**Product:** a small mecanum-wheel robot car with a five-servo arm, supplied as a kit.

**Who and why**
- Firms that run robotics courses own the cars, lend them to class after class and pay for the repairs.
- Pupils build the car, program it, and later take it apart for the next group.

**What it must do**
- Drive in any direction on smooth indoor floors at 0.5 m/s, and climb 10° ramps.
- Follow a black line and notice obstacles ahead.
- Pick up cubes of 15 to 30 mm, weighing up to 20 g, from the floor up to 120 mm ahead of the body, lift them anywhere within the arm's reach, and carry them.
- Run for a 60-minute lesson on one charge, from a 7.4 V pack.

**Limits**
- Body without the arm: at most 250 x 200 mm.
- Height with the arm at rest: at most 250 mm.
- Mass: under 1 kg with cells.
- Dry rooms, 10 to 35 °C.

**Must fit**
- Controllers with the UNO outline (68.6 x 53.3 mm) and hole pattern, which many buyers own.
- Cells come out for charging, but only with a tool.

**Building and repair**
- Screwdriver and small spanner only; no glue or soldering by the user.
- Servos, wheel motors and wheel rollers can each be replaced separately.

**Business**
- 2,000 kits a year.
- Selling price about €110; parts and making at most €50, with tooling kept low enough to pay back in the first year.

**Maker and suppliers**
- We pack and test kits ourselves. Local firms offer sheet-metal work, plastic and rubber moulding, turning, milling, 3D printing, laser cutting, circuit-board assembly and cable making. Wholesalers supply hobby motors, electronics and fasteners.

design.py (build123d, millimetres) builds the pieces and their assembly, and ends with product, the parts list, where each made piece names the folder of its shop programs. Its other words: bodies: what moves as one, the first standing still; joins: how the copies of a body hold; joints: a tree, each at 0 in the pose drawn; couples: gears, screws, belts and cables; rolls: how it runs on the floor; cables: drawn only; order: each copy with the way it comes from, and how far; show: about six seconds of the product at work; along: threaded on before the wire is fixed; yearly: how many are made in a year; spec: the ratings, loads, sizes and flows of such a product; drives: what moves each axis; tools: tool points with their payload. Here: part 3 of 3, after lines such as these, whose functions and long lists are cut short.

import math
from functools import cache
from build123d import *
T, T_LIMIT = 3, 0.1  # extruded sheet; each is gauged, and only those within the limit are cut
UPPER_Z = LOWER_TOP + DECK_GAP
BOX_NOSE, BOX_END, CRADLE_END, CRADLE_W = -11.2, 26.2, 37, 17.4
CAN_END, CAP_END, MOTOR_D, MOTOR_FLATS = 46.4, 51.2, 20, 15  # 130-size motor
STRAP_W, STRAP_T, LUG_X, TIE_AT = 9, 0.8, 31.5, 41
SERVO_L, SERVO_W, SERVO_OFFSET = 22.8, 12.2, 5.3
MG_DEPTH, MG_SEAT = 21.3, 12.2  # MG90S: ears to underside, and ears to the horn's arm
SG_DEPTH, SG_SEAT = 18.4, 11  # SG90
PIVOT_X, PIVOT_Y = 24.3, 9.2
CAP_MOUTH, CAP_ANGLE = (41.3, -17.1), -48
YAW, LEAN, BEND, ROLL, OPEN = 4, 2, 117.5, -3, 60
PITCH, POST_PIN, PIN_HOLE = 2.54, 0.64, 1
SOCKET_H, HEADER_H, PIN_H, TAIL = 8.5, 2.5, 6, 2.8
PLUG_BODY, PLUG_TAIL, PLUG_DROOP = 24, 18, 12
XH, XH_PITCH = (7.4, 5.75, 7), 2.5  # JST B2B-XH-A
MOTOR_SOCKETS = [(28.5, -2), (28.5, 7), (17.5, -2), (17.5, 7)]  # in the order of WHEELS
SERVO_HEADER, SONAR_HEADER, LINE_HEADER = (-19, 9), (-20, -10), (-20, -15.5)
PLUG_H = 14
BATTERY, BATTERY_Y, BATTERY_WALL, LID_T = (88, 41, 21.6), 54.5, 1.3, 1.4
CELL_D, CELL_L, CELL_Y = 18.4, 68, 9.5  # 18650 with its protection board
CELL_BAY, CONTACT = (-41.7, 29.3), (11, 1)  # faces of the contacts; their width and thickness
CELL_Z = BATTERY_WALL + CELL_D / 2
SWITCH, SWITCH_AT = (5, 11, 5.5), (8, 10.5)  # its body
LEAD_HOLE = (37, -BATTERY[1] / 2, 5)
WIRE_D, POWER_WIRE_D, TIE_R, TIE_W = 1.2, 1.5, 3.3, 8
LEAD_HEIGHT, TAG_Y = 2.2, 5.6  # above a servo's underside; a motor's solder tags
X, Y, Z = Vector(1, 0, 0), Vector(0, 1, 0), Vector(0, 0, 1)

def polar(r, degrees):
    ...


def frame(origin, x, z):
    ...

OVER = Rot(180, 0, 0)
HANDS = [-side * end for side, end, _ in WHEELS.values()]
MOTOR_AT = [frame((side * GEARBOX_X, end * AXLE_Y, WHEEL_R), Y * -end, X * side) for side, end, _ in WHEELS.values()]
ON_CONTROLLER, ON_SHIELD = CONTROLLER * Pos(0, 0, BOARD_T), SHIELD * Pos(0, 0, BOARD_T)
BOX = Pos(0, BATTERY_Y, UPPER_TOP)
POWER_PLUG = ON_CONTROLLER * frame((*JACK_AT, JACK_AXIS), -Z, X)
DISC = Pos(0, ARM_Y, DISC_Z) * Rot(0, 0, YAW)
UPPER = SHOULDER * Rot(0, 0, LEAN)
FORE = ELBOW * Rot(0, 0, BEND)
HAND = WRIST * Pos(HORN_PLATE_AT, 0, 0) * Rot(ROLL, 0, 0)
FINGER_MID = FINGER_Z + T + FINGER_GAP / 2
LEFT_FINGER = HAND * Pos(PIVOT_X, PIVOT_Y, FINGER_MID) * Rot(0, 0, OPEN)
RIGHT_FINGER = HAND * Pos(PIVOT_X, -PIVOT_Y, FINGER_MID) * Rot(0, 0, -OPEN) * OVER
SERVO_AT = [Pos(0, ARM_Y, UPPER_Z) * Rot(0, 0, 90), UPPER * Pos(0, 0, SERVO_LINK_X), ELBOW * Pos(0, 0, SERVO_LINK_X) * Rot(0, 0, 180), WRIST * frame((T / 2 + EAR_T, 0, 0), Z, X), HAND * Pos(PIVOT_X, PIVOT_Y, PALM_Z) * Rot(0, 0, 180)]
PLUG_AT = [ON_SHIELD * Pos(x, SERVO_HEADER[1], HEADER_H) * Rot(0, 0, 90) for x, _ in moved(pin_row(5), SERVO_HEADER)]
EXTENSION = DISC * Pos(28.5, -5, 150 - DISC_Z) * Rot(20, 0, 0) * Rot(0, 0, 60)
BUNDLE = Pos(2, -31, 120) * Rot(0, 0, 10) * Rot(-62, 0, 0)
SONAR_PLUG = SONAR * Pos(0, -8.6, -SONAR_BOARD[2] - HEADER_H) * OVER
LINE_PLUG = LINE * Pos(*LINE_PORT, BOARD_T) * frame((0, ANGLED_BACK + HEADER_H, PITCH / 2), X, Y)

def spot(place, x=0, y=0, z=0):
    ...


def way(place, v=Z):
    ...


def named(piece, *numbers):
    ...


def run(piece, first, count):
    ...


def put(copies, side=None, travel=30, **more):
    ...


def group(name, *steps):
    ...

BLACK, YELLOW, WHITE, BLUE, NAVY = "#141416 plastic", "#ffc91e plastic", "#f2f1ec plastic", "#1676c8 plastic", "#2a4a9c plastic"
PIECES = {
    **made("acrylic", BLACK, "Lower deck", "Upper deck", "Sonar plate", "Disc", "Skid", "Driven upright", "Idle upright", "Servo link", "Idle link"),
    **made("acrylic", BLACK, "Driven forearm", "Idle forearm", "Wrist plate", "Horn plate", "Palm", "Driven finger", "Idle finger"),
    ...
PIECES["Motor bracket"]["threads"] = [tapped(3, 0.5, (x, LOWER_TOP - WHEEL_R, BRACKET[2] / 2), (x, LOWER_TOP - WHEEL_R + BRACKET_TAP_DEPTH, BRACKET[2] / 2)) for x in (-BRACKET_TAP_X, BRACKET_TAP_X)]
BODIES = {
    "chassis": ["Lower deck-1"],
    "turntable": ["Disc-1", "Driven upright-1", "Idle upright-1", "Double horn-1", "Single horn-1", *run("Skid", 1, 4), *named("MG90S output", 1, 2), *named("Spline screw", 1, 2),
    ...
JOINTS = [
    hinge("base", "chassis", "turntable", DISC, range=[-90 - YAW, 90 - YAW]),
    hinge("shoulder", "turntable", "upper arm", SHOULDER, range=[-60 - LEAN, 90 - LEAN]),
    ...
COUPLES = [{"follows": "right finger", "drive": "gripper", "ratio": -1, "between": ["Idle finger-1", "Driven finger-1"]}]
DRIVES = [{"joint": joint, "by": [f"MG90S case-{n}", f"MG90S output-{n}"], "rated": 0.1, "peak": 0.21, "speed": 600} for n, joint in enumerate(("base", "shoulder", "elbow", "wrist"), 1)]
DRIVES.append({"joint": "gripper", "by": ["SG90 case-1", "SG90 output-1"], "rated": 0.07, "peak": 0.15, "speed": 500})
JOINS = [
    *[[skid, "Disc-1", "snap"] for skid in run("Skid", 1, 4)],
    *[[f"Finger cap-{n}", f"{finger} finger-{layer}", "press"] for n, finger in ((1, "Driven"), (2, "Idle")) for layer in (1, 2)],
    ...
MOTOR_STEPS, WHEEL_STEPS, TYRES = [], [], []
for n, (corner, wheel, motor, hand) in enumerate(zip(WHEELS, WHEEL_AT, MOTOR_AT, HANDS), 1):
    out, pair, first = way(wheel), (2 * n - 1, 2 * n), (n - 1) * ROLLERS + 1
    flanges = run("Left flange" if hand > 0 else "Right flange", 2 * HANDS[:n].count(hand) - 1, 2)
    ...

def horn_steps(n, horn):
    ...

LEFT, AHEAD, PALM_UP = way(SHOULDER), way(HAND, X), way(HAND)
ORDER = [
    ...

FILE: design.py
    group("left finger", put("Driven finger-1"), *horn_steps(5, "Single horn-3"), put(named("Short spacer", 1, 2), PALM_UP), put("Driven finger-2", PALM_UP),
          put(named("Finger screw", 1, 2), PALM_UP), put(named("Finger nut", 1, 2), -PALM_UP), put("Finger cap-1", way(LEFT_FINGER, polar(1, CAP_ANGLE)))),
    put("@left finger", PALM_UP), put("Spline screw-5", PALM_UP), put("Long spacer-1", PALM_UP),
    group("right finger", put("Idle finger-1"), put(named("Short spacer", 3, 4, 5), PALM_UP), put("Idle finger-2", PALM_UP),
          put(named("Finger screw", 3, 4), PALM_UP), put(named("Finger nut", 3, 4), -PALM_UP), put("Finger cap-2", way(RIGHT_FINGER, polar(1, CAP_ANGLE)))),
    put("@right finger", PALM_UP), put("Finger pivot screw-1", PALM_UP), put("Lock nut-3", -PALM_UP),
    put([*run("Motor plug", 1, 4), "Sonar plug-1", "Line sensor plug-1"], Z), *[put(plug, Z) for plug in run("Servo plug", 1, 5)],
    put("Servo plug-6", X), put("Extension plug-1", -way(EXTENSION), 8), put("Bundle tie-1", in_place="tied"),
    put(run("Cell", 1, 2), Z), put("Battery lid-1", Z), put("Lid screw-1", Z), put("Barrel plug-1", X),
]

# ================================================================ leads
FRAMES = {"chassis": Location(), "turntable": DISC, "upper arm": UPPER, "forearm": FORE, "hand": HAND, "battery box": BOX}
BROWN, RED, ORANGE, DARK = "#7a5a48 plastic", "#e0382e plastic", "#ff9422 plastic", "#26262a plastic"
SERVO_WIRES, SONAR_WIRES, MOTOR_WIRES = (ORANGE, RED, BROWN), (RED, WHITE, NAVY, DARK), (RED, DARK)
LINE_WIRES = (DARK, RED, WHITE, NAVY, BROWN)


def held(body, place, pitch=WIRE_D):
    """A plug, tie or slot that holds a lead: it runs along z there, and its wires lie side by side along x."""
    return [(body, spot(place), way(place), way(place, X), pitch)]


def via(body, *points):
    return [(body.replace("battery box", "chassis"), spot(FRAMES[body], *p), None, None, None) for p in points]


def into(body, plug, high=PLUG_H, pitch=PITCH):
    return held(body, plug * Pos(0, 0, high) * OVER, pitch)


def lead(colours, *stretches, d=WIRE_D):
    """Wires side by side; between two places that hold them they twist evenly."""
    bodies, points, alongs, acrosses, pitches = map(list, zip(*[station for stretch in stretches for station in stretch]))
    last = 0
    for k in range(1, len(points)):
        if alongs[k] is None:
            alongs[k] = ((points[k] - points[k - 1]).normalized() + (points[k + 1] - points[k]).normalized()).normalized()
        carried = acrosses[k - 1] - (alongs[k - 1] + alongs[k]) * acrosses[k - 1].dot(alongs[k]) / (1 + alongs[k - 1].dot(alongs[k]))
        if acrosses[k] is None:
            acrosses[k], pitches[k] = carried, d
            continue
        twist = math.degrees(math.atan2(carried.cross(acrosses[k]).dot(alongs[k]), carried.dot(acrosses[k])))
        for j in range(last + 1, k):
            acrosses[j] = acrosses[j].rotate(Axis((0, 0, 0), alongs[j]), twist * (j - last) / (k - last))
        last = k
    return [{"d": d, "finish": colour, "through": [[body, at + across * pitch * (n - (len(colours) - 1) / 2), along] for body, at, along, across, pitch in zip(bodies, points, alongs, acrosses, pitches)]}
            for n, colour in enumerate(colours)]

def servo_outlet(n, body, depth=MG_DEPTH, out=-X, across=Y):
    return held(body, SERVO_AT[n] * frame((SERVO_OFFSET - SERVO_L / 2, 0, LEAD_HEIGHT - depth), across, out))


def tied(layer, across=0):
    """The five leads lie one on another in the tie, the base servo's lowest."""
    return [station for end in (-1, 1) for station in held("chassis", BUNDLE * Pos(across * WIRE_D, (2 - layer) * WIRE_D, end * TIE_W / 2))]


def to_shield(layer):
    x = spot(PLUG_AT[-1 - layer]).X
    return tied(layer) + via("chassis", (-4 - 0.8 * layer, -12, 121 + 1.9 * layer), (x + 2, 6, 118 + 2.2 * layer)) + into("chassis", PLUG_AT[-1 - layer])


def rising(x, y):
    return held("chassis", Pos(x, y, UPPER_Z + T / 2))


def motor_lead(n, *stretches):
    """From the solder tags back along the can and under its tie, then inward."""
    on_can = -(MOTOR_FLATS + WIRE_D) / 2
    places = [((CAN_END + 1, 0, on_can), -X), ((TIE_AT + 1, 0, on_can), -X), ((CRADLE_END - 1, 0, on_can - 3.5), -X - Z * 2)]
    return lead(MOTOR_WIRES, *[held("chassis", MOTOR_AT[n] * frame(at, Y * -HANDS[n], along), 2 * TAG_Y) for at, along in places], *stretches, into("chassis", ON_SHIELD * Pos(*MOTOR_SOCKETS[n], 0), XH[2] + 2, XH_PITCH))


def extension_wire(n, *loop):
    """The extension lead's wires are single. Their spare length hangs behind the upper arm, and they part behind the tie."""
    pin, spare = Pos((n - 1) * PITCH, 0, 0), [(22, 15, 54), (16.5, 16, 38), (15, 10, 22), (13, 6, 11), (8, 13, 10), (7, 18, 21), (9, 22, 35), (8, 25.4, 50.2)]
    return lead(SERVO_WIRES[n:n + 1], held("upper arm", EXTENSION * pin * Pos(0, 0, -PLUG_H) * OVER), via("turntable", *[(x + 1.3 * n, y, z) for x, y, z in spare]),
                tied(4, n - 1), via("chassis", *loop), into("chassis", PLUG_AT[0] * pin))


def battery_wire(start, inside, side):
    outside = [(25, 24, 65), (5, 25, 64), (-14, 22, 64), (-18, 13, 65), (-7, 7, 66.5), (16, 9, 67), (38, 14, 66.5), (58, 18, 66.3), (75, 20.5, 65.5), (84.5, 22, 69)]
    tail = POWER_PLUG * Pos(0, 0, PLUG_BODY - 1) * Rot(0, PLUG_DROOP, 0) * Pos(0, side * POWER_WIRE_D / 2, 0)
    return lead([DARK], held("chassis", BOX * start), via("battery box", *inside), held("chassis", BOX * frame(Vector(LEAD_HOLE) + Z * side * POWER_WIRE_D / 2, X, -Y)),
                via("chassis", *[(x, y, z + side * POWER_WIRE_D / 2) for x, y, z in outside[:-2]], *[(x, y + side * POWER_WIRE_D / 2, z) for x, y, z in outside[-2:]]), into("chassis", tail, PLUG_TAIL), d=POWER_WIRE_D)


PLUS_TAG, MINUS_TAG = [frame((CELL_BAY[1] + CONTACT[1], s * CELL_Y, CELL_Z), Y, X) for s in (-1, 1)]
SWITCH_TAGS = [frame((BATTERY[0] / 2 - BATTERY_WALL - SWITCH[0] / 2, SWITCH_AT[0] - SWITCH[1] / 2, SWITCH_AT[1] + s * 1.6), X, -Y) for s in (1, -1)]

# The MG90S leads are 300 mm long; the wrist's needs the most, 285 mm with the arm straight and leaning back. The base's and elbow's spare length is left out
CABLES = [
    # Base servo: up through the deck
    *lead(SERVO_WIRES, servo_outlet(0, "chassis", out=-X - Y, across=Z), via("chassis", (7.5, -80, 38.5), (12, -73, 37), (12, -58, 36), (7, -40, 45)), rising(4, -31.5),
          via("chassis", (4, -33, 84), (4, -37, 101), (3, -38, 112)), to_shield(0)),
    # Shoulder servo: its spare length lies in a figure of eight
    *lead(SERVO_WIRES, servo_outlet(1, "upper arm"), via("upper arm", (-13, 7, -6), (-12, 20, -3)),
          via("turntable", (2, -34, 28), (6, -41, 18), (9, -37, 8), (10, -25, 6.5), (9, -15, 15), (9, -19, 30)), via("upper arm", (5, 33, 7), (19, 25, 5), (23.5, 8, 1), (22, -9, 0)),
          via("turntable", (3, 26, 53)), to_shield(3)),
    # Elbow servo: down the upper arm
    *lead(SERVO_WIRES, servo_outlet(2, "upper arm", out=-X - Y, across=Z), via("upper arm", (84, 9, -8), (76, 19, -8), (58, 25, -7), (43, 16, -9), (27, 7, -14), (14, -7, -14), (-7, -12, -14)),
          via("turntable", (-11, 16, 23), (-6, 24, 27), (0, 25, 43)), to_shield(2)),
    # Wrist servo: a loop over the forearm, then under the shoulder
    *lead(SERVO_WIRES, servo_outlet(3, "forearm"), via("forearm", (54.5, 17, 5.5), (55, 10, 11.5), (55, -4, 12.5), (54, -17, 11), (50, -21.5, 4), (46, -15, -4), (44, 2, -9), (50, 28, -8)),
          via("upper arm", (3, 35, -3)), via("turntable", (-3, -25, 27.5), (-1, -11, 23.5), (2, 7, 27.5), (5, 23, 40)), to_shield(1)),
    # Gripper servo: a loop under the wrist, over the elbow, and on by the extension
    *lead(SERVO_WIRES, servo_outlet(4, "hand", SG_DEPTH, -X - Z), via("hand", (34, 9, -14)),
          via("forearm", (111, 36, 9), (97, 47, 8), (76, 44, 7), (51, 33, 5), (32, 18, 4), (15, -1, 6), (5, -14, 13), (3, -18, 21), (9, -12, 28)), into("upper arm", EXTENSION)),
    *extension_wire(0, (-5, -16, 132), (-10, -4, 140), (-18, 5, 133), (-25, 10, 117)),
    *extension_wire(1, (-3, -12, 130), (-3, 5, 136), (-8, 17, 130), (-20, 17.5, 117)),
    *extension_wire(2, (-3, -16, 133), (-8, -2, 140), (-15, 12, 133), (-24, 19, 117)),
    # Sonar and line sensor
    *lead(SONAR_WIRES, held("chassis", SONAR_PLUG * Pos(0, 0, PLUG_H), PITCH), via("chassis", (-1, -77, 32.5), (-4, -60, 30), (-5, -38, 39)), rising(-5, -30),
          via("chassis", (-7, -29, 85), (-9, -27, 103), (-14, -19, 113), (-19, -9, 112)), into("chassis", ON_SHIELD * Pos(*SONAR_HEADER, HEADER_H))),
    *lead(LINE_WIRES, held("chassis", LINE_PLUG * Pos(0, 0, PLUG_H), PITCH), via("chassis", (-3, -45, 22), (-6, -31, 36)), rising(-6, -27),
          via("chassis", (-10, -26, 85), (-14, -25, 101), (-19, -19, 112)), into("chassis", ON_SHIELD * Pos(*LINE_HEADER, HEADER_H))),
    # Wheel motors
    *motor_lead(0, via("chassis", (22, -31, 33), (11, -28, 44)), rising(7, -27), via("chassis", (4, -27, 75), (3, -26, 94), (9, -13, 104), (22, -2, 104))),
    *motor_lead(1, held("chassis", Pos(23, 33, 42) * Rot(0, -55, 0) * Rot(0, 0, 180), 11), rising(9, 31.5), via("chassis", (10, 32.4, 73), (10, 32.4, 91), (13, 28, 102), (24, 15, 105))),
    *motor_lead(2, via("chassis", (-23, -28, 31), (-12, -22, 36), (-2, -23, 45)), rising(2, -27), via("chassis", (-1, -26, 74), (-3, -25, 88), (2, -17, 99), (11, -5, 103))),
    *motor_lead(3, via("chassis", (-20, 32, 33), (-4, 32, 45)), rising(2, 31.5), via("chassis", (0, 32.4, 73), (0, 32.4, 91), (3, 28, 101), (12, 16, 104))),
    # Battery: plus through the switch, minus straight to the plug
    *lead([RED], held("chassis", BOX * PLUS_TAG), held("chassis", BOX * SWITCH_TAGS[0] * OVER), d=POWER_WIRE_D),
    *battery_wire(SWITCH_TAGS[1], [], 1),
    *battery_wire(MINUS_TAG, [(35.3, 4.4, 9.5), (35, -8, 4.5)], -1),
]

product = {
    "name": "Mecanum-wheel robot car with five-servo arm",
    "yearly": 2000,
    "pieces": PIECES,
    "bodies": BODIES,
    "joins": JOINS,
    "joints": JOINTS,
    "couples": COUPLES,
    "drives": DRIVES,
    "tools": [{"on": "Palm-1", "at": spot(HAND, PIVOT_X + 52, 0, FINGER_MID), "payload_kg": 0.02}],
    "rolls": {"along": [0, -1, 0], "wheels": TYRES},  # with its wheels opposed it also moves sideways and spins
    # Rails
    #   7.4 V, 5 A: two protected 18650 cells in series, the box's switch (the only stop), barrel plug, the controller's resettable fuse (holds 3 A, trips at 5 A) and reverse guard,
    #     stacking headers, shield. Driving while the arm moves takes about 2 A; with all nine motors stalled the bridges' limit keeps it to 4.9 A. The spare socket has its own 0.75 A fuse.
    #   5.8 V, 4 A: LMR33640 step-down converter on the shield for the five servos, each 0.2 A moving and 0.7 A stalled. At 2 A it holds 5.8 V down to 6.2 V at its inlet, and then follows 0.4 V under it.
    #   5 V, 0.2 A: an AMS1117 on the shield for its 3.3 V, the sonar (15 mA) and the spare ports.
    #   3.3 V: an AP63203 step-down converter on the controller for the ESP32 (0.25 A), from battery or USB, and an AMS1117 on the shield for its logic and the line sensor (0.06 A).
    # Drivers and inputs
    #   Wheel motors: two DRV8411 bridges (1.65 to 11 V, 4 A peak a channel) on 7.4 V, pulsed down to 6 V by the battery's measured voltage. A motor takes 0.7 A when its wheel slips, and would take 1.85 A stalled;
    #     the bridges chop at 1.47 A for one motor and 0.82 A each for four, and sooner while the servos draw. They sleep until the program wakes them. A red and black pair runs to an XH socket from each motor.
    #   Base, shoulder, elbow, wrist and gripper servo: own driver and potentiometer inside; three wires each to the servo header, the gripper's by an extension.
    #   Sonar: four wires to its header, the echo through a divider. Line sensor: five wires to its header, three comparator outputs.
    "cables": CABLES,
    "order": ORDER,
    "show": [
        {"move": {"roll": 120}, "seconds": 1.2},
        {"move": {"shoulder": 58, "elbow": -28, "wrist": -ROLL}, "seconds": 1.2},
        {"move": {"gripper": -30}, "seconds": 0.6},
        {"move": {"shoulder": -10, "elbow": -50}, "seconds": 1},
        {"move": {"base": 70, "wrist": 88}, "seconds": 1},
        {"move": {"shoulder": 45, "elbow": -20, "wrist": -ROLL}, "seconds": 1},
        {"move": {"gripper": 5}, "seconds": 0.5},
        {"move": {"base": 0, "shoulder": 0, "elbow": 0, "wrist": 0, "gripper": 0, "roll": 0}, "seconds": 1.3},
    ],
    "spec": {"grams": 850, "volts": 7.4},
}
